We sell home-brewing and cider-making supplies. Our customers need a hand-operated bottle capper that closes glass bottles with steel crown caps, in a kitchen or a shed, with no bench fixture.

1. **Caps.** Standard 26 mm crowns, 32.1 mm across and 6 mm high when loose. The finished crimp must measure 28.57 to 29.00 mm.
2. **Bottles.** Up to 330 mm tall. The underside of the neck bead lies 13 to 17 mm below the lip, and the neck is about 26 mm across there. Some bottles that take the same cap measure about 29 mm; the customer must be able to cap those too, without a second tool. The bead may be up to 34 mm across and must pass freely.
3. **Bottle safety.** The crimping force must not run through the body or base of the bottle.
4. **Effort.** Forming a cap takes about 1.8 kN. Neither hand should have to push with more than 200 N.
5. **Overload.** No part may crack at 3.5 kN on the cap.
6. **Handling.** The cap must stay in place while the tool is brought to the bottle. Both hands stay on the tool until it is lifted off, and the capped bottle must come free without prising.
7. **Size and mass.** Ready for use, within 260 x 70 x 210 mm (width, depth, height), and no more than 650 g.
8. **Environment.** Wet hands, beer, sugar and rinsing water, indoors.
9. **Upkeep.** The surface that forms the cap must be renewable.
10. **Volume and price.** 100,000 a year. This is a lower-middle-priced household tool, so cost matters at every part.

The designer's answer:

## Where 1.8 kN can go

The force may not pass through the bottle's body, so it has to close on itself at the neck: something pushes down on the cap while something else pulls up under the bead.

| Choice | Alternative | Why it loses |
|---|---|---|
| Hand tool that grips under the bead | Bench press with a column | Must stand over a 330 mm bottle, against a 210 mm limit, and puts all of the force on the base |
| Two handles | One handle | At 28 mm of travel per radian it needs 1800 × 28 / 200 = 252 mm of lever, and it tips the bottle |
| Plain crank and link | Toggle | Gains its force near one height only; these beads vary by 4 mm |
| Glass-filled nylon body | ABS | The rivets press on their holes with about 50 MPa at overload, more than ABS bears |
| Glass-filled nylon body | Die-cast aluminium | Twice the density; at the same sections it adds about 300 g |

Two jaws hang from a top block and shut round the neck. A carriage slides down between them and presses a steel bell over the cap. Each handle pivots on the foot of its jaw, and a link joins it to the carriage.

## Two moves from one push

The handles must first shut the jaws and then pull the carriage down. A spring sets this order. It holds the carriage against its upper stop with 8 N of initial tension plus 1.65 mm × 2.7 N/mm, or 12 N, against an estimated 5 N of hanging weight. The jaws swing freely, so they move first. When their toes meet, the handles can only turn about their own pivots, and the carriage comes down.

Gear teeth at the top of the jaws (module 1, 17 teeth to the circle, pivots 17 mm apart) make both swing alike and centre the neck. The teeth on a jaw's two cheeks are half a pitch apart, so one moulding serves both sides.

To open, the handles swing back. With the jaws shut, each link stands 12° off the line through its jaw's two pivots. That offset gives the link a lever to open the jaw.

## Stroke and hand force

With the carriage up, the bell's floor is 34 mm above the neck plates. A stroke of 21 mm brings it to 13 mm, which suits the shortest neck; the 17 mm neck is finished about 4 mm earlier.

The handle's crank is 23.5 mm and the link 20.6 mm. The stroke takes about 45° of handle swing and ends with the handles nearly level. The carriage moves 28 mm per radian early in the crimp and 19 mm at the end of its travel. At the worst ratio, with the hand 150 mm from the pivot, each hand gives 900 × 28 / 150 = 168 N before friction, or about 193 N with it. A handle that reaches 184 mm from its pivot lets the palm press there, though partly over its end, and still fits the height. One of 164 mm would put the hand at 140 mm, where the push is 180 N, or about 207 N with friction.

## Holding the neck

Each jaw carries a hardened steel plate with a notch at both ends. One pair of notches leaves a ring of 26.3 mm, the other 29.6 mm. The customer pulls the plates out and turns them round. Each notch is centred 0.15 mm behind the bottle's axis, so the bead bears on its flanks and not on the 4.35 mm waist between the two notches.

The bead tries to wedge the jaws apart. Hooks on the carriage therefore slide over lugs on the cheeks. They start to engage after 4.5 mm of stroke and hold fully from 12.5 mm, about when forming starts on the longest neck. Their 0.25 mm of play lets each plate move out by about 0.3 mm.

## Forming and releasing the cap

The bell has a 33.6 mm mouth, a 45° entry, a straight 28.7 mm bore that sets the crimp, and a floor that presses the cap home. Its shoulder carries the load into the carriage at 1800 N / 622 mm² = 2.9 MPa, so the M12 thread only holds it in place. It unscrews for renewal.

An 8 mm plunger, fixed in the top block, runs through the bell. A magnet in its foot holds the loose cap inside the mouth. As the carriage returns, the plunger stays and pushes the capped bottle out. It also guides the carriage, with 9.2 mm still engaged at full stroke.

## Pins in plastic

At 900 N per side the link stands about 49° off vertical and pulls 900 / 0.656 = 1.37 kN. The link bends its rivet across the handle's fork. With the supports taken at the middle of the fork's holes, a 7 mm rivet sees 685 N × 13.9 mm / 33.7 mm³ = 280 MPa. A 6 mm one would see 450 MPa, above the roughly 350 MPa at which headed soft steel yields. The same 7 mm rivet joins each handle to its jaw; the jaws' top rivets and the ear rivets are 6 mm.

## Pieces, materials and processes

At 100,000 a year, moulds and heading tools pay, and like pieces share a tool.

| Piece | Count | Material | Process, and what it asks |
|---|---|---|---|
| Top block | 1 | PA6-GF30 | Moulded along the rivet holes; cored from both faces, a slide for the plunger's socket |
| Carriage | 1 | PA6-GF30 | Moulded along the bell's axis, side cores at the ears and cleats; tapped |
| Jaw | 2 | PA6-GF30 | Moulded across the cheeks; slides form the channel and the back's window |
| Handle | 2 | PA6-GF30 | Moulded, parted through the rivet holes; ribs along the draw |
| Link | 2 | PA6-GF30 | Moulded; side cores form the holes |
| Neck plate | 2 | C45, hardened, nickel | Blanked; one thickness, round corners |
| Bell | 1 | 16MnCr5, case-hardened, nickel | Cold formed, thread rolled, stem drilled; no undercut |
| Plunger | 1 | C10C, nickel | Cold headed; pocket along the axis |
| Spring | 1 | Stainless 301 | Coiled close; hooks on by its end turns |
| Rivets | 8 | C10C, nickel | Cold headed, tails rolled over |

The only stock part is the 6 x 3 mm disc magnet. The rivets are made to order, as their solid shanks must match the widths of the joints.

## Putting it together

1. Press the plunger into the top block, glue in the magnet and hook on the spring with a quarter turn.
2. Push a plate into each jaw.
3. Screw the bell into the carriage and rivet the links between its ears.
4. Pass the plunger through the bell, stretch the spring and hook it to the carriage with a quarter turn.
5. Slide the jaws over the carriage, mesh the teeth evenly and fit the top rivets.
6. Rivet each handle to its jaw and its link. The rivets roll down to a stop that leaves 0.4 mm of end play.

## Check against the brief

| Need | Verdict |
|---|---|
| 1 Crimp | Bore 28.7 mm, inside 28.57 to 29.00; gauge first samples |
| 2 Bottles | Met for reach and grip: beads from 13 to 17 mm, rings of 26.3 and 29.6 mm, open plates 47 mm apart. To be tested on the shortest necks: the bell's mouth ends about 10 mm below the lip, so a 34 mm bead there may be only 3 mm thick. Necks that widen below the bead are open too |
| 3 Bottle safety | **Missed in part.** Most of the force closes between cap and bead, but the hands' own push, 2 × 193 = 386 N with friction, or 2 × 250 = 500 N with the hands at 116 mm, passes through the bottle to the table |
| 4 Hand force | **Missed in part.** 168 N at 150 mm, or an estimated 193 N with friction, to be measured; at 116 mm it is 217 N, or about 250 N with friction |
| 5 Overload | **Missed** by estimate: local peaks near 115 MPa, where the moist nylon breaks at 100 to 110 MPa |
| 6 Handling | Both hands stay on the handles. Magnet hold to be tested. Release not shown: over the last 4.5 mm the hooks have let go, and only the spring's 25 to 12 N works the cap out of the bell |
| 7 Size | Met: 244 x 59 x 197 mm, against 260 x 70 x 210; about 208 mm tall with the handles fully back |
| 7 Mass | About 540 g estimated; to be weighed |
| 8 Wet use | Plated or stainless metal; to be tested |
| 9 Renewal | Met for access: the bell unscrews by its rim, whose 35.8 mm pass between plates 47 mm apart; finger room between the open jaws to be tested |
| 10 Price | Not costed; pieces, moulds and assembly to be priced before release |

These are the weak spots. All stay open until the work listed below is done:

- **Effort.** Without a toggle, hands placed near the middle of the grip push too hard. Customers should hold the outer end.
- **Strength.** At 3.5 kN I estimate about 85 MPa in the carriage and handle, with local peaks near 115 MPa. Moist PA6-GF30 breaks at 100 to 110 MPa. The weld lines at the carriage's far ears are the first place to look, and the link's rivet will keep a slight bow, as the same sum gives it about 550 MPa.
- **Order of moves.** Only the spring keeps the carriage up. If the plates close on a neck of about 31 mm or more, or 34 mm with the wider notches, the hooks land on the lugs. They close about 29 mm below the lip, where a neck may be thicker than at its bead.

## What is to be done next

The model that follows has none of these changes yet. Every point holds up its release.

1. **Strength.** Thicken the carriage and handles where the stress peaks, until moist parts, weld lines included, hold 3.5 kN. The thickness has to be worked out, then tested; it uses some of the 110 g in hand.
2. **Hand force.** Measure the push on samples with the hand at 150 mm, as the estimated 193 N is very near 200 N and the spring adds about 5 N. Ask the buyer whether hands at 116 mm count; if so, redraw crank and link for 21 mm per radian.
3. **Push on the bottle.** Ask the buyer whether the hands' push, 2 × 193 = 386 N, or 500 N with the hands at 116 mm, may pass through the bottle. Any handles that are pushed down cause it.
4. **Necks.** Get the bottles' profiles from the buyer. Widen the hooks' lead to suit, and shorten the bell's mouth if beads on short necks are too thick.
5. **Release.** Work out the cap's grip in the bore, and strengthen the spring if it is too weak. Its extra pull then adds to the push in point 2.

design.py (build123d, millimetres) builds the pieces and their assembly, and ends with product, the parts list, where each made piece names the folder of its shop programs. Its other words: bodies: what moves as one, the first standing still; joins: how the copies of a body hold; joints: a tree, each at 0 in the pose drawn; after: joints that move first; holds_by: the pair that keeps a setting, or hand, or load; stops: copies that meet at the end of a range; loops: pins that close a linkage; couples: gears, screws, belts and cables; springs: their two ends; order: each copy with the way it comes from, and how far; show: about six seconds of the product at work; stands: false if it is held, hung or bolted down; posed: set so for the photo, and falls to its stop; yearly: how many are made in a year; spec: the ratings, loads, sizes and flows of such a product; turn: leaves its place by turning.

FILE: design.py
"""Twin-lever crown capper. The handles first swing the geared jaws in round the neck; then their links pull
the carriage down. The neck plates slide up to the bead, hooks lock the jaws, and the bell crimps the cap."""
from math import acos, atan2, cos, degrees, radians, sin, tan

from build123d import *


DRAFT, GRAIN_DRAFT = 0.6, 2                  # degrees: on smooth faces, on the handles' grained sides
SLOPE = tan(radians(DRAFT))
PLAY = 0.2                                   # beside each moulding that turns
EDGE_R, POCKET_R = 1.5, 0.8                  # edges that the hand meets; corners of cored pockets

# Linkage
JAW_OPEN, JAW_WIDEST = 17.3, 26              # degrees from shut: as it stands; at the stop
PIVOT_X = 8.5                                # jaw rivets, from the middle
HEEL = (27, -72)                             # handle's pivot on the jaw, from the jaw rivet
CRANK, CRANK_SKEW = 23.5, 2                  # on the handle: pivot to link rivet, degrees off the grip
CARRIAGE_DROP, STROKE = 38.5, 21             # below the jaw rivets; until its keel lies on the jaws' feet
# The ear rivets stand low in their ears: with the jaws shut, the link is then 12 degrees off the line of
# the jaw's rivets, and handles that are swung back open the jaws
LINK, EAR_X, EAR_Z = 20.6, 43.5, -2.5
CRIMP_N, HAND_N = 1800, 200                  # newtons: at the bell, from both handles together; on each grip

# Rivets, rolled over to a stop that leaves end play
RIVET_D, HOLE_D, SNUG_D, END_PLAY = 6, 6.2, 6.05, 0.4
HANDLE_RIVET_D, HANDLE_HOLE_D = 7, 7.2       # thicker, as the link bends its rivet across the fork
HEAD_D, HEAD_H, HEAD_RIM = 9.5, 1.8, 0.5
TAIL_LIP, TAIL_H, TAIL_WALL, TAIL_DEPTH, TAIL_LEAD = 1.1, 1, 0.9, 1, 0.3

# Jaw, drawn shut, from its rivet
JAW_Y, CHEEK_Y = 23, 20                      # outer and inner face of a cheek
JAW_TOP, JAW_SOLE, JAW_EDGE = 9, -82, -4.2
TOE_Z, TOE_R = -70, 1
BACK_X, BACK_LEAN, BACK_END = 12.4, 11.8, -56
HEEL_R, SHOULDER_R = 10, 8.5
BROW_X, CHIN = -3.6, [(-7.6, -5), (-6.6, -7), (JAW_EDGE, -8.6)]  # above and below the teeth
WEB, WEB_LIP, WEB_KNEE, WEB_END = 3.5, (5, 7.6), 4.4, -28       # inside of the back
MODULE, TEETH, BACKLASH, PRESSURE = 1, 17, 0.15, 20
TIP_GAP = 0.45                               # more than the play of both rivets, so the teeth never bottom
SECTOR_TEETH, SECTOR = 3, (122, 211)         # on each cheek; where the root circle starts and ends
BARS, BAR_TOP, BAR_PITCH, BAR_W, BAR_H, BAR_R = 9, -21, 6.3, 4.7, 0.6, 1.2
BAR_X, BAR_MARGIN, BAR_SHORT, LONG_BARS = 1, 4.2, 19, 6
LUG_X, LUG_W, LUG_H = -3.9, 2.7, 3
LUG_TOP, LUG_END, LUG_LEAD = -54.4, -69.7, (1.9, 2.5)
SHELF_Z, RELIEF_R = -70, 17                  # top of the foot; under the plate it clears the neck
FOOT_BACK = [(26.5, -78.5), (21.7, -70.3)]   # closes the plate's slot, under the handle's rivet
SLOT_PLAY, CRUSH_Y, CRUSH_L, CRUSH_R = 0.2, 18, 10, (0.15, 0.45)        # two ribs pinch the plate

# Neck plate. It pulls out and turns round: one end rings the neck of a 26 mm crown finish (beads that
# end 12.6 to 18 under the lip), the other a thicker neck, as of a sparkling-wine bottle
NECK_D, NECK_FLARE = (26.2, 29.5), 28        # of the notches; degrees by which the tips open
NOTCH_BACK = 0.15                            # off the axis: the bead bears on the flanks, not on the waist
PLATE_X, PLATE_Z, PLATE_L, PLATE_W, PLATE_T, PLATE_R = -7.5, -74.5, 30.5, 39.6, 3.04, 1.5

# Handle, from its pivot: z along the grip, +x toward the hollow side
HANDLE_L, GRIP_Y, FORK_Y, TIP_R = 184, 11.7, 27.5, 4
FORK_IN, FORK_OUT, FORK_END, FORK_THROAT = -14.5, 12.7, -10.5, 39.5
FORK_R = (12, 10.5)                          # corners of its end
FLARE = (33, 58)                             # the fork narrows to the grip between these
SHOULDER = [(FORK_IN, 38.5), (-12, 44), (-7, 49.5)]
WAIST = [(FORK_OUT, 33), (10.8, 43), (8, 53)]
GRIP = [(40, -10.5, 8.6), (55, -13, 9), (75, -13.7, 9.7),       # z, crown, rim
        (100, -13.7, 10.2), (120, -13.7, 10.2), (150, -13, 9.8), (186, -10.8, 8.2)]
CROWN_R, BLEND_R, VALLEY_R = 45, 6, 1
DRAW = 20                                    # more than the handle reaches from its parting line
WALL, RIB, CELLS = 3, 2, 7                   # ribbed hollow
BOSS_R = 6.5                                 # round the rivets
STAY_X, STAY_T = (-12.5, 10.5), 4            # ties the boss's free end to the throat
THROAT_T, THROAT_R = 4.2, 4                  # the wall across the fork, and its blends into cheeks and stays
NOSE_Y, NOSE_T, NOSE_Z, NOSE_R, NOSE_BACK = 20.8, 2.8, 33.2, 5, 2
NOSE_FLAT, NOSE_ANGLE = 10, 27               # lies flat on the jaw's back at the stop
OVAL_Z, OVAL_L, OVAL_W, OVAL_DEPTH = 116, 30, 12, 0.3

# Link, from the ear rivet
LINK_Y, LEAF_T, LINK_WEB = 11.7, 3, 3
EYE_R, BARREL_R = (8.8, 7.3), (7, 6.5)       # at the ear, at the handle
LEAF_Z, HORN = 6.3, [(10.5, 6.8), (13.6, 9.8), (15.8, 6.3)]

# Carriage, from its middle, level with the top of the lock blocks
BODY_Y, DECK_Z, DECK_T, KEEL_Z, DECK_X = 19.8, 8.7, 4, -10.2, 34
EAR_Y, EAR_R, EAR_MIDDLE, EAR_T, EAR_BLEND, SINK_D, SINK_H = 19, 12, 41.5, 4.5, 2.4, 11.4, 2
GUIDE_X, GUIDE_Y, GUIDE_Z = 4.1, 21.1, 10    # rib between the jaws' edges
LOCK_X, LOCK_Y, LOCK_H, LOCK_T, LOCK_WEB, LOCK_CHAMFER = 10.6, 29.4, 11.4, 3, 3.2, 0.9
HOOK_PLAY, HOOK_LEAD = 0.25, (1.3, 5.5)      # the hooks draw the jaws in as the plates near the bead
COLLAR_R, COLLAR_H = 11.5, 3                 # under the spring
SLEEVE_H, RIB_SHORT = 12, 8                  # above the collar; inner ribs end short of the keel

# Top block, from the middle between the jaw rivets
BLOCK_X, BLOCK_Z, FLANGE_X, TUBE_R = 11, 8.75, 14, 5.2
BLOCK_WALL, BLOCK_POST, BLOCK_RIB = 2, 4.4, 1.4

# Bell, for 26 mm crown caps: 32.1 across and 6 high when loose, 28.6 to 29.0 across when crimped.
# Its floor presses the cap home. It unscrews by its knurled rim, for renewal
CAP_H, BELL_BORE, BELL_MOUTH, BELL_BLEND, BELL_DEPTH, BELL_FLOOR_R = 6, 28.7, 33.6, 4, 10.5, 1
BELL_D, BELL_DROP, RIM_D, RIM_H, BREAK = 32, 51, 35.8, 1.2, 0.7
THREAD_D, THREAD_PITCH, STEM_H, STEM_BORE = 12, 1.5, 19, 8.2    # M12 x 1.5; its bore runs on the plunger

# Plunger and magnet; they hold the loose cap inside the bell's mouth
PLUNGER_D, SOCKET_DEPTH, TIGHT = 8, 12, 0.05
MAGNET_D, MAGNET_H, GLUE, MAGNET_SUNK = 6, 3, 0.2, 0.3

# Spring: 2.7 N/mm, wound close; it pulls the carriage up. It is drawn free, and so lies in its cleats by the
# stretch that hooking it in gives it: 4.4 N, on top of its initial tension
WIRE, COIL_R, COIL_ANGLE, INITIAL_TENSION = 2.2, 13, 1440, 8
FLAT_R, FLAT_ANGLE, BIGHT_R, TIP_ANGLE, END_RISE = 17, 60, 9, 15, 2.4    # oval end turns
SPIGOT_R, GROOVE = 8.7, 2.5                  # posts inside the spring
CLEAT_X, CLEAT_W, CLEAT_T, CLEAT_H = 11.2, 5, 1.5, 3
BUTT_X, BUTT_Y, BUTT_T, BUTT_H = 9.4, -4.7, 1.2, 2.4            # stop for the wire's tip

# Sizes that follow
PITCH_R = MODULE * TEETH / 2
ROOT_R = PITCH_R - MODULE - TIP_GAP
TOE_X = -PIVOT_X - RELIEF_R * SLOPE          # the toes meet, and take the jaws' squeeze off neck and carriage
FORK_GAP = JAW_Y + BAR_H + PLAY
HOOK_X, HOOK_Y = PIVOT_X + LUG_X + LUG_W + HOOK_PLAY, FORK_GAP + 2 * PLAY
SEAT_Z, COLLAR_Z = DECK_Z - DECK_T, DECK_Z + COLLAR_H
BELL_H = SEAT_Z + BELL_DROP - CARRIAGE_DROP
SPRING_ROOM = CARRIAGE_DROP - COLLAR_Z - BLOCK_Z
SPRING_FREE = 2 * END_RISE + WIRE * COIL_ANGLE / 360    # between the end turns
SPRING_FITTED = SPRING_ROOM - 2 * GROOVE + WIRE
POST_H = SPRING_ROOM - SLEEVE_H
PLUNGER_L = BELL_DROP - CAP_H - BLOCK_Z - POST_H + SOCKET_DEPTH
JAW_GRIP, HANDLE_GRIP, EAR_GRIP = 2 * JAW_Y, 2 * FORK_Y, 2 * (EAR_Y - SINK_H)
EARS = ((EAR_X, EAR_Z), (-EAR_X, EAR_Z))
CRANK_PIN = (CRANK * sin(radians(CRANK_SKEW)), CRANK * cos(radians(CRANK_SKEW)))
FROM_LEFT, FROM_BELOW = (Align.MIN, Align.CENTER), (Align.CENTER, Align.MIN)
UPWARD = (Align.CENTER, Align.CENTER, Align.MIN)


def polar(r, angle):
    return r * cos(radians(angle)), r * sin(radians(angle))


def corner(sketch, x, y):
    return sketch.vertices().sort_by_distance((x, y, 0))[0]


def drafted(sketch, plane, amount, draft=DRAFT):
    """A prism on both sides of a plane that narrows by the draft as it leaves it."""
    with BuildPart() as prism:
        with BuildSketch():
            add(sketch)
        extrude(amount=amount, dir=(0, 0, 1), taper=draft)
        mirror(about=Plane.XY)
    return plane * prism.part


def waisted(sketch, x, reach):
    """A room along x that has this section at x, and widens by the draft to both sides."""
    with BuildSketch() as wide:
        add(sketch)
        offset(amount=reach * SLOPE, kind=Kind.INTERSECTION)
    with BuildPart() as room:
        add([drafted(wide.sketch, Plane.YZ.offset(x + side * reach), reach) for side in (1, -1)])
    return room.part


def rivet_holes(*places, d=HOLE_D):
    with BuildSketch(Plane.XZ) as holes:
        with Locations(*places):
            Circle(d / 2)
    return extrude(holes.sketch, FORK_Y + 1, both=True, mode=Mode.PRIVATE)


def back(z, inset=0):
    """A point on the jaw's sloping back, or on a line that far inside it."""
    return BACK_X + (JAW_TOP - z) * tan(radians(BACK_LEAN)) - inset / cos(radians(BACK_LEAN)), z


SHELF_X = back(WEB_END, WEB)[0]              # the channel is narrowest here


def channel():
    """The room between the cheeks of a jaw."""
    with BuildSketch() as section:
        Rectangle(2 * CHEEK_Y, -3 * JAW_SOLE)
    return waisted(section.sketch, SHELF_X, 60)


def tooth():
    """One involute tooth, pointing along +x."""
    def flank(r):
        involute = lambda a: degrees(tan(a) - a)
        base = PITCH_R * cos(radians(PRESSURE))
        half = 90 / TEETH - degrees(BACKLASH / 2 / PITCH_R) + involute(radians(PRESSURE))
        return polar(r, half - involute(acos(min(base / r, 1))))

    with BuildSketch() as shape:
        with BuildLine():
            low, mid, tip = (flank(PITCH_R + k * MODULE) for k in (-0.5, 0.25, 1))
            Polyline((ROOT_R - 1, 0), flank(ROOT_R - 1), low)
            ThreePointArc(low, mid, tip)
            Line(tip, (tip[0], 0))
            mirror(about=Plane.XZ)
        make_face()
    return shape.sketch


def make_jaw():
    heel_x = HEEL[0] + HEEL_R
    with BuildSketch() as outline:
        with BuildLine():
            above, below = (polar(ROOT_R, angle) for angle in SECTOR)
            Polyline(below, *CHIN, (JAW_EDGE, TOE_Z), (TOE_X, TOE_Z), (TOE_X, JAW_SOLE), (heel_x, JAW_SOLE),
                     (heel_x, BACK_END - HEEL_R), back(BACK_END), back(JAW_TOP), (BROW_X, JAW_TOP), above)
            ThreePointArc(above, (-ROOT_R, 0), below)
        make_face()
        for point, radius in ((back(JAW_TOP), SHOULDER_R), ((heel_x, JAW_SOLE), HEEL_R),
                              ((heel_x, BACK_END - HEEL_R), HEEL_R), (back(BACK_END), HEEL_R), ((JAW_EDGE, TOE_Z), TOE_R)):
            fillet(corner(outline, *point), radius)
    with BuildPart() as room:
        add(channel())
        with BuildSketch(Plane.XZ):          # the web and the foot stay
            Polygon(WEB_LIP, back(WEB_KNEE, WEB), back(WEB_END, WEB), back(WEB_END + 2, -WEB),
                    back(JAW_TOP + 1, -WEB), (WEB_LIP[0], JAW_TOP + 1), align=None)
            Polygon((TOE_X - 1, JAW_SOLE - 1), (FOOT_BACK[0][0], JAW_SOLE - 1), *FOOT_BACK,
                    (SHELF_X, SHELF_Z + (SHELF_X - BROW_X) * SLOPE), (BROW_X, SHELF_Z), (BROW_X, PLATE_Z - 1),
                    (TOE_X - 1, PLATE_Z - 1), align=None)
        extrude(amount=JAW_Y, both=True, mode=Mode.SUBTRACT)
    with BuildSketch() as bars:
        with Locations([(BAR_X, BAR_TOP - BAR_W / 2 - k * BAR_PITCH) for k in range(BARS)]):
            Rectangle(heel_x, BAR_W, align=FROM_LEFT)
        step = BAR_TOP - LONG_BARS * BAR_PITCH + 1
        Polygon((0, 0), (0, JAW_SOLE), (BAR_SHORT, JAW_SOLE), (BAR_SHORT, step), back(step, BAR_MARGIN),
                back(0, BAR_MARGIN), align=None, mode=Mode.INTERSECT)
        fillet(bars.vertices(), BAR_R)
        with Locations(HEEL):                # thrust face for the fork
            Circle(BOSS_R)
    with BuildSketch() as lug:               # the carriage's hook slides over it and locks the jaw shut
        Polygon((LUG_X, LUG_TOP), (LUG_X, LUG_END), (LUG_X + LUG_W, LUG_END), (LUG_X + LUG_W, LUG_TOP - LUG_LEAD[1]),
                (LUG_X + LUG_W - LUG_LEAD[0], LUG_TOP), align=None)
        fillet(lug.vertices().group_by(Axis.X)[-1], EDGE_R)
    with BuildPart() as jaw:
        add(drafted(outline.sketch, Plane.XZ, JAW_Y))
        rims = jaw.edges().group_by(Axis.Y)
        fillet([e for e in rims[0] + rims[-1] if e.center().X > 0], EDGE_R)
        for side in (1, -1):                 # the two cheeks' teeth are half a pitch apart, so two like jaws mesh
            face = Plane.XZ.offset(side * JAW_Y)
            with BuildSketch(face):
                with PolarLocations(0, SECTOR_TEETH, 180 + (side / 4 - 2) * 360 / TEETH, SECTOR_TEETH * 360 / TEETH):
                    add(tooth())
            extrude(amount=-side * (JAW_Y - CHEEK_Y))
            extrude(face * bars.sketch, BAR_H, dir=(0, -side, 0))
            extrude(face * lug.sketch, LUG_H, dir=(0, -side, 0))
        add(room.part, mode=Mode.SUBTRACT)
        with Locations((-PIVOT_X, 0, PLATE_Z - 1)):             # room for the neck, and above it for the bell
            Cylinder(RELIEF_R, 2 * (PLATE_Z - JAW_SOLE), mode=Mode.SUBTRACT)
            Cylinder(RIM_D / 2 + 2 * PLAY, PLATE_Z - JAW_SOLE, align=UPWARD, mode=Mode.SUBTRACT)
        with Locations((PLATE_X, 0, PLATE_Z - PLATE_T)):
            Box(2 * PLATE_L, PLATE_W + SLOT_PLAY, PLATE_T + SLOT_PLAY, align=UPWARD, mode=Mode.SUBTRACT)
        with Locations(Plane.YZ.offset(PLATE_X + PLATE_L - CRUSH_L)):
            with Locations([(y, PLATE_Z + SLOT_PLAY) for y in (CRUSH_Y, -CRUSH_Y)]):
                Cone(*CRUSH_R, CRUSH_L, align=UPWARD)
        add([rivet_holes((0, 0), d=SNUG_D), rivet_holes(HEEL, d=HANDLE_HOLE_D)], mode=Mode.SUBTRACT)
    return jaw.part


NOTCH_X = -PIVOT_X - PLATE_X + NOTCH_BACK    # centre of a notch, from the plate's end


def make_neck_plate():
    with BuildPart() as plate:
        with BuildSketch() as blank:
            Rectangle(PLATE_L, PLATE_W, align=FROM_LEFT)
            for end, neck in zip((Pos(0, 0), Pos(PLATE_L, 0) * Rot(0, 0, 180)), NECK_D):
                r = neck / 2
                x, y = polar(r, 90 - NECK_FLARE)
                mouth = y + x * tan(radians(NECK_FLARE))
                with Locations(end * Pos(NOTCH_X, 0)):
                    Circle(r, mode=Mode.SUBTRACT)
                    Polygon((0, mouth), (0, -mouth), (x, -y), (x, y), align=None, mode=Mode.SUBTRACT)
            ends = blank.vertices().group_by(Axis.X)
            fillet(ends[0] + ends[-1], PLATE_R)
        extrude(amount=PLATE_T)
    return plate.part


def handle_plan():
    """The handle seen from its crown: fork, flare and grip."""
    with BuildSketch() as plan:
        with BuildLine():
            middle = ((FORK_Y + GRIP_Y) / 2, sum(FLARE) / 2)
            Polyline((0, FORK_END - 5), (FORK_Y, FORK_END - 5), (FORK_Y, FLARE[0]))
            TangentArc((FORK_Y, FLARE[0]), middle, tangent=(0, 1))
            TangentArc((GRIP_Y, FLARE[1]), middle, tangent=(0, -1))
            FilletPolyline((GRIP_Y, FLARE[1]), (GRIP_Y, HANDLE_L), (0, HANDLE_L), radius=TIP_R)
            mirror(about=Plane.YZ)
        make_face()
    return plan.sketch


def grip_body(inset=0):
    """The crowned body from which the grip is cut; with an inset, that of its hollow."""
    with BuildPart() as body:
        for z, crown, rim in GRIP:
            with BuildSketch(Plane.XY.offset(z)):
                with Locations((crown + CROWN_R, 0)):
                    Circle(CROWN_R - inset)
                with Locations((rim + 2 * inset, 0)):
                    Rectangle(2 * CROWN_R, 2 * CROWN_R, align=FROM_LEFT, mode=Mode.SUBTRACT)
        loft()
    return body.part


def handle_body():
    with BuildPart() as body:
        with BuildSketch(Plane.XZ) as fork:
            with BuildLine():
                Polyline(SHOULDER[0], (FORK_IN, FORK_END), (FORK_OUT, FORK_END), WAIST[0])
                ThreePointArc(*WAIST)
                Line(WAIST[-1], SHOULDER[-1])
                ThreePointArc(*SHOULDER)
            make_face()
            for x, radius in zip((FORK_IN, FORK_OUT), FORK_R):
                fillet(corner(fork, x, FORK_END), radius)
            fillet([corner(fork, *SHOULDER[0]), corner(fork, *WAIST[0])], BLEND_R)
        extrude(amount=FORK_Y + 1, both=True)
        add(grip_body())
        add(drafted(handle_plan(), Plane.YZ, DRAW, GRAIN_DRAFT), mode=Mode.INTERSECT)
        fillet([e for e in body.edges() if abs((e @ 0.5).Y) < 1 and GRIP[0][0] < (e @ 0.5).Z < FLARE[1]], VALLEY_R)
        sides = [f for f in body.faces() if abs(abs(f.normal_at().X) - sin(radians(GRAIN_DRAFT))) < 1e-4
                 and (abs(f.center().Y) > 1 or f.center().Z > HANDLE_L - 1)]
        fillet([e for f in sides for e in f.edges() if sum(e in g.edges() for g in sides) == 1], EDGE_R)
    return body.part


def handle_boss():
    """Carries the link rivet inside the fork. A stay and a web tie it to the throat;
    the nose of its rib stops on the jaw's back."""
    with BuildSketch() as plan:
        with Locations((NOSE_Y, 0)):
            Rectangle(NOSE_T, HANDLE_L)
    with BuildSketch() as stay_plan:
        y, z = LINK_Y + PLAY, FORK_THROAT + 0.3
        Polygon((y, 0), (y + STAY_T, 0), (y + STAY_T, z + 1), (y - THROAT_R - 1, z + 1), (y - THROAT_R - 1, z), (y, z),
                align=None)
        fillet(corner(stay_plan, y, z), THROAT_R)
    with BuildSketch() as boss_plan:
        with Locations((LINK_Y + PLAY, 0)):
            Rectangle(FORK_Y, HANDLE_L, align=FROM_LEFT)
    top, (across, along) = FORK_THROAT + 1, polar(NOSE_FLAT, NOSE_ANGLE - 90)
    nose, knee = (FORK_IN, NOSE_Z), (FORK_IN + across, NOSE_Z + along)
    with BuildPart() as stay:
        with BuildSketch(Plane.XZ):
            Polygon((CRANK_PIN[0] - BOSS_R + 0.2, CRANK_PIN[1]), (CRANK_PIN[0] + BOSS_R - 0.2, CRANK_PIN[1]),
                    (STAY_X[1], top), (STAY_X[0], top), align=None)
        extrude(amount=-FORK_Y)
        add(drafted(stay_plan.sketch, Plane.YZ, DRAW), mode=Mode.INTERSECT)
    with BuildPart() as boss:
        with BuildSketch(Plane.XZ) as rib:
            Polygon((FORK_IN + NOSE_BACK, top), nose, knee, CRANK_PIN, (BOSS_R, CRANK_PIN[1]), (BOSS_R, top), align=None)
            fillet(corner(rib, *nose), NOSE_R)
            fillet(corner(rib, *knee), EDGE_R)
        extrude(amount=-FORK_Y)
        add(drafted(plan.sketch, Plane.YZ, DRAW), mode=Mode.INTERSECT)
        with BuildSketch(Plane.XZ):
            with Locations(CRANK_PIN):
                Circle(BOSS_R)
                Rectangle(WALL, top - CRANK_PIN[1], align=FROM_BELOW)
        extrude(amount=-FORK_GAP - 1)
        add(drafted(boss_plan.sketch, Plane.YZ, DRAW), mode=Mode.INTERSECT)
        add(stay.part)
    return boss.part

def make_handle():
    with BuildSketch() as cells:
        add(handle_plan())
        offset(amount=-WALL)
        first = FORK_THROAT + THROAT_T
        Rectangle(2 * FORK_Y, 2 * (FORK_THROAT + WALL), mode=Mode.SUBTRACT)
        Rectangle(2 * GRIP_Y, 2 * first, mode=Mode.SUBTRACT)
        Rectangle(RIB, 2 * HANDLE_L, mode=Mode.SUBTRACT)
        with GridLocations(2 * GRIP_Y - WALL, 0, 2, 1):         # the grip's walls run on to the throat
            Rectangle(WALL, 2 * HANDLE_L, mode=Mode.SUBTRACT)
        with Locations([(0, first + k * (HANDLE_L - first) / CELLS) for k in range(1, CELLS)]):
            Rectangle(2 * FORK_Y, RIB, mode=Mode.SUBTRACT)
        fillet([v for v in cells.vertices() if abs(v.X) < RIB], POCKET_R)
    with BuildPart() as hollow:
        with BuildSketch(Plane.XZ):
            with Locations(polar(WALL, -35)):    # one wall under the shoulder
                Polygon((0, FORK_THROAT), *SHOULDER[::-1], align=None)
        extrude(amount=FORK_Y, both=True)
        add(grip_body(WALL))
        add(drafted(cells.sketch, Plane.YZ.offset(FORK_OUT), FORK_OUT - FORK_IN), mode=Mode.INTERSECT)
    with BuildSketch() as throat:
        Rectangle(2 * FORK_GAP, 2 * FORK_THROAT)
        fillet(throat.vertices(), THROAT_R)
    with BuildPart() as oval:                # blank panel in the crown
        with BuildSketch(Plane.YZ):
            with Locations((0, OVAL_Z)):
                Ellipse(OVAL_W / 2, OVAL_L / 2)
        extrude(amount=FORK_IN)
        add(grip_body(OVAL_DEPTH), mode=Mode.SUBTRACT)
    boss = handle_boss()
    with BuildPart() as handle:
        add(handle_body())
        add([waisted(throat.sketch, 0, DRAW), hollow.part, oval.part], mode=Mode.SUBTRACT)
        add([boss, boss.mirror(Plane.XZ)])
        add(rivet_holes((0, 0), CRANK_PIN, d=HANDLE_HOLE_D), mode=Mode.SUBTRACT)
    return handle.part


def make_link():
    eyes = ((0, 0), (LINK, 0))
    with BuildSketch() as leaves:
        with GridLocations(0, LINK_Y - LEAF_T / 2, 1, 3):
            Rectangle(4 * LINK, LEAF_T)
    with BuildPart() as link:
        with BuildSketch(Plane.XZ):
            Polygon((0, -LEAF_Z), (LINK, -LEAF_Z), (LINK, 0), *HORN[::-1], (0, LEAF_Z), align=None)
            for eye, radius in zip(eyes, EYE_R):
                with Locations(eye):
                    Circle(radius)
        extrude(amount=LINK_Y + 1, both=True)
        add(drafted(leaves.sketch, Plane.XY, LINK), mode=Mode.INTERSECT)
        with BuildSketch(Plane.XZ):
            Rectangle(LINK, LINK_WEB, align=FROM_LEFT)
            for eye, radius in zip(eyes, BARREL_R):
                with Locations(eye):
                    Circle(radius)
        extrude(amount=LINK_Y - 1, both=True)
        add([rivet_holes(eyes[0]), rivet_holes(eyes[1], d=HANDLE_HOLE_D)], mode=Mode.SUBTRACT)
    return link.part


def spigot(height):
    """Stands on z = 0 inside the spring. The oval end turn drops over the two cleats, and a quarter turn
    hooks it under them; the butts at its two tips then keep the spring from turning either way."""
    with BuildPart() as post:
        with BuildSketch(Plane.XY.offset(-1)):
            Circle(SPIGOT_R)
        extrude(amount=height + 1, taper=DRAFT)
        with BuildSketch(Plane.XZ):
            Polygon((SPIGOT_R - 1, GROOVE), (CLEAT_X, GROOVE), (CLEAT_X, GROOVE + CLEAT_T),
                    (SPIGOT_R - 1, GROOVE + CLEAT_H), align=None)
            mirror(about=Plane.YZ)
        extrude(amount=CLEAT_W / 2, both=True)
        with Locations((0, BUTT_Y, 0)):
            Box(BUTT_X, BUTT_T, BUTT_H, align=(Align.MIN, Align.MAX, Align.MIN))
    return post.part


def lock_block():
    """The guide rib, and the block whose hooks take the jaws' lugs."""
    with BuildPart() as lock:
        with BuildSketch():
            with Locations((0, HOOK_Y)):
                Rectangle(2 * LOCK_X, LOCK_Y - HOOK_Y, align=FROM_BELOW)
        extrude(amount=-LOCK_H, taper=DRAFT)
        chamfer(lock.edges().group_by(Axis.Z)[0].filter_by(Axis.Y), LOCK_CHAMFER)
        fillet(lock.edges().filter_by(Axis.X).sort_by(Axis.Y)[-1], POCKET_R)
        with BuildSketch(Plane.XZ.offset(LOCK_T - LOCK_Y).rotated((DRAFT, 0, 0))):
            knee, mouth = HOOK_LEAD[1] - LOCK_H, HOOK_X + HOOK_LEAD[0]
            Polygon((0, 1), (0, -LOCK_H - 1), (mouth, -LOCK_H - 1), (mouth, -LOCK_H - PLAY), (HOOK_X, knee),
                    (HOOK_X + knee * SLOPE, 1), align=None)
            mirror(about=Plane.YZ)
        extrude(amount=LOCK_Y - HOOK_Y, mode=Mode.SUBTRACT)
        with BuildSketch():
            with Locations((0, BODY_Y - 1)):
                Rectangle(LOCK_WEB, LOCK_Y - BODY_Y, align=FROM_BELOW)
        extrude(amount=KEEL_Z, taper=DRAFT)
        with BuildSketch():
            with Locations((0, COIL_R + WIRE)):
                Rectangle(2 * GUIDE_X, GUIDE_Y - COIL_R - WIRE, align=FROM_BELOW)
        extrude(amount=GUIDE_Z, taper=DRAFT)
    return lock.part


def make_carriage():
    end, inner = EAR_MIDDLE + EAR_R + 1, EAR_Y - EAR_T
    with BuildSketch() as plan:
        Polygon((0, 0), (DECK_X, 0), (DECK_X, inner), (end, inner), (end, EAR_Y), (DECK_X, EAR_Y),
                (DECK_X - EAR_R, BODY_Y), (0, BODY_Y), align=None)
        fillet(corner(plan, DECK_X, inner), EAR_BLEND)
        fillet(corner(plan, DECK_X, EAR_Y), EAR_X)
        mirror(about=Plane.XZ)
        mirror(about=Plane.YZ)
    with BuildSketch() as boss_plan:
        with GridLocations(0, 2 * (LINK_Y + PLAY + 2), 1, 2):
            Rectangle(4 * EAR_X, 4)
    with BuildPart() as bosses:
        with BuildSketch(Plane.XZ):
            with Locations([(x, z / 2) for x, z in EARS]):
                SlotCenterToCenter(-EAR_Z, 2 * BOSS_R, rotation=90)
        extrude(amount=BODY_Y, both=True)
        add(drafted(boss_plan.sketch, Plane.XY, EAR_R), mode=Mode.INTERSECT)
    lock = lock_block()
    post = Pos(0, 0, COLLAR_Z) * Rot(0, 0, 90) * spigot(SLEEVE_H)
    with BuildPart() as carriage:
        with BuildSketch(Plane.XZ):
            with GridLocations(2 * EAR_MIDDLE, 0, 2, 1):
                Circle(EAR_R)
            with Locations((0, KEEL_Z)):
                Rectangle(2 * EAR_MIDDLE, DECK_Z - KEEL_Z, align=FROM_BELOW)
                Rectangle(2 * end, EAR_R, align=(Align.CENTER, Align.MAX), mode=Mode.SUBTRACT)
            with Locations([(side * (PIVOT_X + HEEL[0]), HEEL[1] + CARRIAGE_DROP + STROKE) for side in (1, -1)]):
                Circle(HANDLE_RIVET_D / 2 + 3 * PLAY, mode=Mode.SUBTRACT)       # clears the handles' rivets
        extrude(amount=BODY_Y + 1, both=True)
        add(drafted(plan.sketch, Plane.XY, EAR_R + 1), mode=Mode.INTERSECT)
        with BuildSketch(Plane.XY.offset(DECK_Z)):
            Circle(COLLAR_R)
        extrude(amount=COLLAR_H, taper=DRAFT)
        add([bosses.part, lock, lock.mirror(Plane.XZ), post])
        with BuildSketch(Plane.XY.offset(KEEL_Z)) as pockets:   # cored from below
            Rectangle(2 * (DECK_X - WALL), 2 * (BODY_Y - DECK_T))
            Circle(BELL_D / 2 + RIB, mode=Mode.SUBTRACT)
            Rectangle(2 * DECK_X, WALL, mode=Mode.SUBTRACT)
            fillet(pockets.vertices(), EDGE_R)
            Circle(BELL_D / 2 + PLAY + (SEAT_Z - KEEL_Z) * SLOPE)
        extrude(amount=SEAT_Z - KEEL_Z, taper=DRAFT, mode=Mode.SUBTRACT)
        fillet(carriage.edges(Select.LAST).group_by(Axis.Z)[-1], POCKET_R)
        with BuildSketch(Plane.XY.offset(KEEL_Z)):              # so the keel's thrust runs straight along the walls
            RectangleRounded(2 * (DECK_X - WALL), 2 * (BODY_Y - DECK_T), EDGE_R)
        extrude(amount=RIB_SHORT, taper=DRAFT, mode=Mode.SUBTRACT)
        with Locations((0, 0, CARRIAGE_DROP - BELL_DROP + RIM_H)):      # clears the flare of the bell
            Cone(RIM_D / 2 + 2 * PLAY, RIM_D / 2 + 2 * PLAY - WALL, WALL, align=UPWARD, mode=Mode.SUBTRACT)
        Cylinder(THREAD_D / 2, CARRIAGE_DROP, align=UPWARD, mode=Mode.SUBTRACT)
        add(rivet_holes(*EARS), mode=Mode.SUBTRACT)
        for side in (1, -1):
            with BuildSketch(Plane.XZ.offset(side * EAR_GRIP / 2)):
                with Locations(*EARS):
                    Circle(SINK_D / 2)
            extrude(amount=side * SINK_H, mode=Mode.SUBTRACT)
    return carriage.part


def make_top_block():
    pivots = ((PIVOT_X, 0), (-PIVOT_X, 0))
    with BuildSketch() as outline:
        Rectangle(2 * BLOCK_X, 2 * BLOCK_Z)
        fillet(outline.vertices().group_by(Axis.Y)[-1], BLOCK_WALL)
        with Locations((0, -BLOCK_Z)):
            Rectangle(2 * FLANGE_X, BLOCK_WALL, align=FROM_BELOW)
        with Locations(*pivots):
            Circle(TUBE_R)
    with BuildSketch() as pockets:
        Rectangle(2 * (BLOCK_X - BLOCK_POST), 2 * (BLOCK_Z - BLOCK_WALL))
        Rectangle(BLOCK_RIB, 2 * BLOCK_Z, mode=Mode.SUBTRACT)
        with Locations(*pivots):
            Circle(TUBE_R, mode=Mode.SUBTRACT)
    underside = Plane((0, 0, -BLOCK_Z), x_dir=(0, -1, 0), z_dir=(0, 0, -1))
    post = underside * spigot(POST_H)        # its end is the carriage's upper stop
    with BuildPart() as block:
        add(drafted(outline.sketch, Plane.XZ, BODY_Y))
        for face in (Plane.XZ.offset(BODY_Y), Plane.XZ.offset(-BODY_Y)):
            add(drafted(pockets.sketch, face, BODY_Y - BLOCK_WALL / 2), mode=Mode.SUBTRACT)
        add(post)
        with BuildSketch(underside):         # the plunger's socket
            Circle(PLUNGER_D / 2 + BLOCK_WALL)
        extrude(amount=POST_H - SOCKET_DEPTH - BLOCK_WALL)
        add(rivet_holes(*pivots), mode=Mode.SUBTRACT)
        with BuildSketch(underside.offset(POST_H)):
            Circle((PLUNGER_D - TIGHT) / 2)
        extrude(amount=-SOCKET_DEPTH, mode=Mode.SUBTRACT)
    return block.part


def make_bell():
    stem, top = THREAD_D / 2, BELL_H + STEM_H
    throat = (BELL_BORE / 2, (BELL_MOUTH - BELL_BORE) / 2)      # the entry cone stands at 45 degrees
    with BuildPart() as bell:
        with BuildSketch(Plane.XZ) as section:
            Polygon((STEM_BORE / 2, top), (STEM_BORE / 2, BELL_DEPTH), (BELL_BORE / 2, BELL_DEPTH), throat,
                    (BELL_MOUTH / 2, 0), (RIM_D / 2, 0), (RIM_D / 2, RIM_H), (BELL_D / 2, RIM_H + (RIM_D - BELL_D) / 2),
                    (BELL_D / 2, BELL_H - BREAK), (BELL_D / 2 - BREAK, BELL_H), (stem, BELL_H), (stem, top), align=None)
            fillet(corner(section, *throat), BELL_BLEND)
            fillet(corner(section, BELL_BORE / 2, BELL_DEPTH), BELL_FLOOR_R)
        revolve(axis=Axis.Z)
    return bell.part


def make_plunger():
    with BuildPart() as plunger:
        Cylinder(PLUNGER_D / 2, PLUNGER_L, align=UPWARD)        # knurled where the top block grips it
        chamfer(plunger.edges().sort_by(Axis.Z)[-1], BREAK)
        Cylinder((MAGNET_D + GLUE) / 2, MAGNET_H + MAGNET_SUNK, align=UPWARD, mode=Mode.SUBTRACT)
    return plunger.part


def make_magnet():
    with BuildPart() as magnet:
        Cylinder(MAGNET_D / 2, MAGNET_H, align=UPWARD)
    return magnet.part


# An end turn, from the wire's tip to the coil: degrees, radius, pitch
CLIMB_ANGLE = 90 - FLAT_ANGLE // 2
SPRING_END = [(TIP_ANGLE + FLAT_ANGLE // 2, FLAT_R, 0), (180 - FLAT_ANGLE, BIGHT_R, 0), (FLAT_ANGLE, FLAT_R, 0),
              (CLIMB_ANGLE, BIGHT_R, END_RISE * 360 / CLIMB_ANGLE)]
SPRING_TIP = Vector(*polar(FLAT_R, -TIP_ANGLE)) - Vector((FLAT_R - BIGHT_R) * cos(radians(FLAT_ANGLE / 2)), 0)


def make_spring():
    points, angle, step = [SPRING_TIP], -TIP_ANGLE, 15
    for turn, radius, pitch in (*SPRING_END, (COIL_ANGLE, COIL_R, WIRE), *SPRING_END[::-1]):
        for _ in range(turn // step):
            points.append(points[-1] - Vector(*polar(radius, angle))
                          + Vector(*polar(radius, angle + step), pitch * step / 360))
            angle += step
    line, spans = Edge.make_spline(points), len(points) // 8
    with BuildPart() as spring:
        with BuildSketch(Plane(line @ 0, z_dir=line % 0)):
            Circle(WIRE / 2)
        sweep(path=Wire([line.trim(k / spans, (k + 1) / spans) for k in range(spans)]), is_frenet=True)
    return spring.part


def rivet(grip, d=RIVET_D, blank_tail=None):
    """Semi-tubular rivet, its head on z = 0: as rolled over, or with the straight tail of its blank."""
    shank, bore, end = d / 2, d / 2 - TAIL_WALL, -grip - END_PLAY
    with BuildPart() as pin:
        with BuildSketch(Plane.XZ):
            with BuildLine():
                TangentArc((0, HEAD_H), (HEAD_D / 2, HEAD_RIM), tangent=(1, 0))
                Polyline((HEAD_D / 2, HEAD_RIM), (HEAD_D / 2, 0), (shank, 0), (shank, end))
                if blank_tail:
                    Polyline((shank, end), (shank - TAIL_LEAD, end - blank_tail), (bore, end - blank_tail), (bore, end))
                else:
                    Line((shank, end), (shank + TAIL_LIP, end))
                    SagittaArc((shank + TAIL_LIP, end), (bore, end), TAIL_H)
                Polyline((bore, end), (0, end + TAIL_DEPTH), (0, HEAD_H))
            make_face()
        revolve(axis=Axis.Z)
    return pin.part


def make_jaw_rivet():
    return rivet(JAW_GRIP)


def make_handle_rivet():
    return rivet(HANDLE_GRIP, HANDLE_RIVET_D)


def make_ear_rivet():
    return rivet(EAR_GRIP)


# The right-hand linkage as it stands; the left one is the same, turned half round
PIVOT_Z = -(Rot(0, -JAW_OPEN, 0) * Pos(TOE_X, 0, JAW_SOLE)).position.Z
JAW_AT = Pos(PIVOT_X, 0, PIVOT_Z) * Rot(0, -JAW_OPEN, 0)
PIVOT, HEEL_PIN = JAW_AT.position, (JAW_AT * Pos(HEEL[0], 0, HEEL[1])).position
CARRIAGE_Z = PIVOT_Z - CARRIAGE_DROP
EAR_PIN = Vector(EAR_X, 0, CARRIAGE_Z + EAR_Z)
SPAN = EAR_PIN - HEEL_PIN
LEAN = degrees(atan2(SPAN.X, SPAN.Z) + acos((CRANK**2 + SPAN.length**2 - LINK**2) / (2 * CRANK * SPAN.length)))
HANDLE_AT = Pos(HEEL_PIN) * Rot(0, LEAN - CRANK_SKEW, 0)
LINK_PIN = (HANDLE_AT * Pos(CRANK_PIN[0], 0, CRANK_PIN[1])).position
LINK_AT = Pos(EAR_PIN) * Rot(0, -degrees(atan2(LINK_PIN.Z - EAR_PIN.Z, LINK_PIN.X - EAR_PIN.X)), 0)
SPRING_Z = CARRIAGE_Z + COLLAR_Z + (SPRING_ROOM - SPRING_FREE) / 2
PLUNGER_Z = PIVOT_Z - BELL_DROP + CAP_H
SIDES = (Rot(0, 0, 0), Rot(0, 0, 180))


def left(point):
    return Vector(-point.X, point.Y, point.Z)


def riveted(point, grip, head=-1):
    """Places of a rivet on the right and on the left, with the head in front (-1) or behind (1)."""
    return [Pos(p + Vector(0, head * grip / 2, 0)) * Rot(-90 * head, 0, 0) for p in (point, left(point))]


if __name__ == "__main__":
    jaw, plate, handle, link = make_jaw(), make_neck_plate(), make_handle(), make_link()
    jaw_rivet, handle_rivet, ear_rivet = make_jaw_rivet(), make_handle_rivet(), make_ear_rivet()
    assembly = Compound(children=[
        Pos(0, 0, PIVOT_Z) * make_top_block(),  # Top block-1
        Pos(0, 0, PLUNGER_Z) * make_plunger(),  # Plunger-1
        Pos(0, 0, PLUNGER_Z + MAGNET_SUNK) * make_magnet(),  # Magnet-1
        Pos(0, 0, SPRING_Z) * Rot(0, 0, 90) * make_spring(),  # Spring-1
        Pos(0, 0, CARRIAGE_Z) * make_carriage(),  # Carriage-1
        Pos(0, 0, PIVOT_Z - BELL_DROP) * make_bell(),  # Bell-1
        *[side * JAW_AT * jaw for side in SIDES],  # Jaw
        *[side * JAW_AT * Pos(PLATE_X, 0, PLATE_Z - PLATE_T) * plate for side in SIDES],  # Neck plate
        *[side * HANDLE_AT * handle for side in SIDES],  # Handle
        *[side * LINK_AT * link for side in SIDES],  # Link
        *[place * jaw_rivet for place in riveted(PIVOT, JAW_GRIP)],  # Jaw rivet
        *[place * handle_rivet for pin in (HEEL_PIN, LINK_PIN) for place in riveted(pin, HANDLE_GRIP)],  # Handle rivet
        *[place * ear_rivet for place in riveted(EAR_PIN, EAR_GRIP, 1)],  # Ear rivet
    ])

# Glass-filled nylon, since the rivets press on their holes harder than ABS bears
RED = {"material": "PA6-GF30", "finish": "#d42a22 plastic"}
RIVETED = {"material": "cold-heading steel C10C", "finish": "nickel steel", "set": True}
X, Y, Z = Vector(1, 0, 0), Vector(0, 1, 0), Vector(0, 0, 1)


def thread(male, start, length):
    return [{"male": male, "d": THREAD_D, "pitch": THREAD_PITCH, "from": Z * start, "to": Z * (start + length)}]


product = {
    "name": "Twin-lever crown capper",
    "yearly": 100000,
    "pieces": {
        "Top block": {"folder": "top_block", **RED},
        "Carriage": {"folder": "carriage", **RED, "threads": thread(False, SEAT_Z, COLLAR_Z + SLEEVE_H - SEAT_Z)},
        "Jaw": {"folder": "jaw", **RED},
        "Handle": {"folder": "handle", **RED},
        "Link": {"folder": "link", **RED},
        "Neck plate": {"folder": "neck_plate", "material": "steel C45", "finish": "nickel steel"},
        "Bell": {"folder": "bell", "material": "case-hardening steel 16MnCr5", "finish": "nickel steel",
                 "threads": thread(True, BELL_H, STEM_H)},
        "Plunger": {"folder": "plunger", "material": "cold-heading steel C10C", "finish": "nickel steel"},
        "Spring": {"folder": "spring", "material": "stainless spring steel 301", "finish": "stainless steel"},
        "Jaw rivet": {"folder": "jaw_rivet", **RIVETED},
        "Handle rivet": {"folder": "handle_rivet", **RIVETED},
        "Ear rivet": {"folder": "ear_rivet", **RIVETED},
        "Magnet": {"bought": f"MAGNET {MAGNET_D}x{MAGNET_H}"},
    },
    # The spring hooks under the cleats of top block and carriage; each rivet stands with the piece on which it is rolled
    "bodies": {
        "head": ["Top block-1", "Plunger-1", "Magnet-1", "Spring-1"],
        "carriage": ["Carriage-1", "Bell-1", "Ear rivet-1", "Ear rivet-2"],
        "right jaw": ["Jaw-1", "Neck plate-1", "Jaw rivet-1"],
        "left jaw": ["Jaw-2", "Neck plate-2", "Jaw rivet-2"],
        "right handle": ["Handle-1", "Handle rivet-1", "Handle rivet-3"],
        "left handle": ["Handle-2", "Handle rivet-2", "Handle rivet-4"],
        "right link": ["Link-1"],
        "left link": ["Link-2"],
    },
    "joins": [
        ["Plunger-1", "Top block-1", "press"], ["Magnet-1", "Plunger-1", "glue"],
        *[[f"Neck plate-{n}", f"Jaw-{n}", "press"] for n in (1, 2)],
        *[[f"Jaw rivet-{n}", f"Jaw-{n}", "stake"] for n in (1, 2)],
        *[[f"Handle rivet-{n + k}", f"Handle-{n}", "stake"] for n in (1, 2) for k in (0, 2)],
        *[[f"Ear rivet-{n}", "Carriage-1", "stake"] for n in (1, 2)],
    ],
    # The spring's preload holds the carriage up while the jaws swing, and so keeps the two moves in order
    "joints": [
        {"name": "shut", "type": "hinge", "on": "head", "moves": "right jaw", "at": PIVOT, "axis": Y,
         "range": [JAW_OPEN - JAW_WIDEST, JAW_OPEN], "after": {"crimp": 0}, "holds_by": "hand", "posed": True},
        {"name": "left jaw", "type": "hinge", "on": "head", "moves": "left jaw", "at": left(PIVOT), "axis": Y},
        {"name": "crimp", "type": "slide", "on": "head", "moves": "carriage", "at": [0, 0, CARRIAGE_Z + DECK_Z],
         "axis": -Z, "range": [0, STROKE], "after": {"shut": JAW_OPEN}},
        {"name": "right handle", "type": "hinge", "on": "right jaw", "moves": "right handle", "at": HEEL_PIN, "axis": Y},
        {"name": "left handle", "type": "hinge", "on": "left jaw", "moves": "left handle", "at": left(HEEL_PIN), "axis": -Y},
        {"name": "right link", "type": "hinge", "on": "right handle", "moves": "right link", "at": LINK_PIN, "axis": Y},
        {"name": "left link", "type": "hinge", "on": "left handle", "moves": "left link", "at": left(LINK_PIN), "axis": -Y},
    ],
    "loops": [{"between": ["right link", "carriage"], "at": EAR_PIN, "axis": Y},
              {"between": ["left link", "carriage"], "at": left(EAR_PIN), "axis": Y}],
    "couples": [{"follows": "left jaw", "drive": "shut", "ratio": -1, "between": ["Jaw-2", "Jaw-1"]}],
    "stops": [{"joint": "shut", "at": JAW_OPEN, "between": ["Jaw-1", "Jaw-2"]},
              {"joint": "shut", "at": JAW_OPEN - JAW_WIDEST, "between": ["Handle-1", "Jaw-1"]},
              {"joint": "crimp", "at": 0, "between": ["Carriage-1", "Top block-1"]},
              {"joint": "crimp", "at": STROKE, "between": ["Carriage-1", "Jaw-1"]}],
    "springs": [{"copy": "Spring-1", "from": ["head", [0, 0, SPRING_Z + SPRING_FREE]],
                 "to": ["carriage", [0, 0, SPRING_Z]]}],

    "order": [
        {"group": "head", "steps": [{"put": ["Plunger-1"]}, {"put": ["Top block-1"], "from": Z, "travel": 20},
                                    {"put": ["Magnet-1"], "from": -Z, "travel": 10},
                                    {"put": ["Spring-1"], "from": -Z, "travel": 50,
                                     "turn": {"at": [0, 0, 0], "axis": Z, "angle": -90}}]},
        *[{"group": f"jaw {n}", "steps": [{"put": [f"Jaw-{n}"]}, {"put": [f"Neck plate-{n}"], "travel": 30,
                                          "from": (side * JAW_AT * Pos(-X)).position - (side * JAW_AT).position}]}
          for n, side in enumerate(SIDES, 1)],
        {"put": ["Carriage-1"]},
        {"put": ["Bell-1"], "from": -Z, "travel": 35},
        {"put": ["Link-1"], "from": X, "travel": 25},
        {"put": ["Link-2"], "from": -X, "travel": 25},
        {"put": ["Ear rivet-1", "Ear rivet-2"], "from": Y, "travel": 45},
        {"put": ["@head"], "from": Z, "travel": 65, "turn": {"at": [0, 0, 0], "axis": Z, "angle": 90}},
        {"put": ["@jaw 1"], "from": X, "travel": 80},
        {"put": ["@jaw 2"], "from": -X, "travel": 80},
        {"put": ["Jaw rivet-1", "Jaw rivet-2"], "from": -Y, "travel": 55},
        {"put": ["Handle-1"], "from": X, "travel": 40},
        {"put": ["Handle-2"], "from": -X, "travel": 40},
        {"put": [f"Handle rivet-{n}" for n in (1, 2, 3, 4)], "from": -Y, "travel": 65},
    ],
    "show": [{"move": {"shut": shut, "crimp": crimp}, "seconds": 1.5}
             for shut, crimp in ((JAW_OPEN, 0), (JAW_OPEN, STROKE), (JAW_OPEN, 0), (0, 0))],
    "stands": False,
    "spec": {"size": [244, 59, 197],
             "work": [{"drive": f"{side} handle", "by": "arm", "out": "crimp", "travel": STROKE, "newtons": CRIMP_N / 2}
                      for side in ("right", "left")],
             "loads": [{"joint": f"{side} handle", "newtons": HAND_N} for side in ("right", "left")]},
}
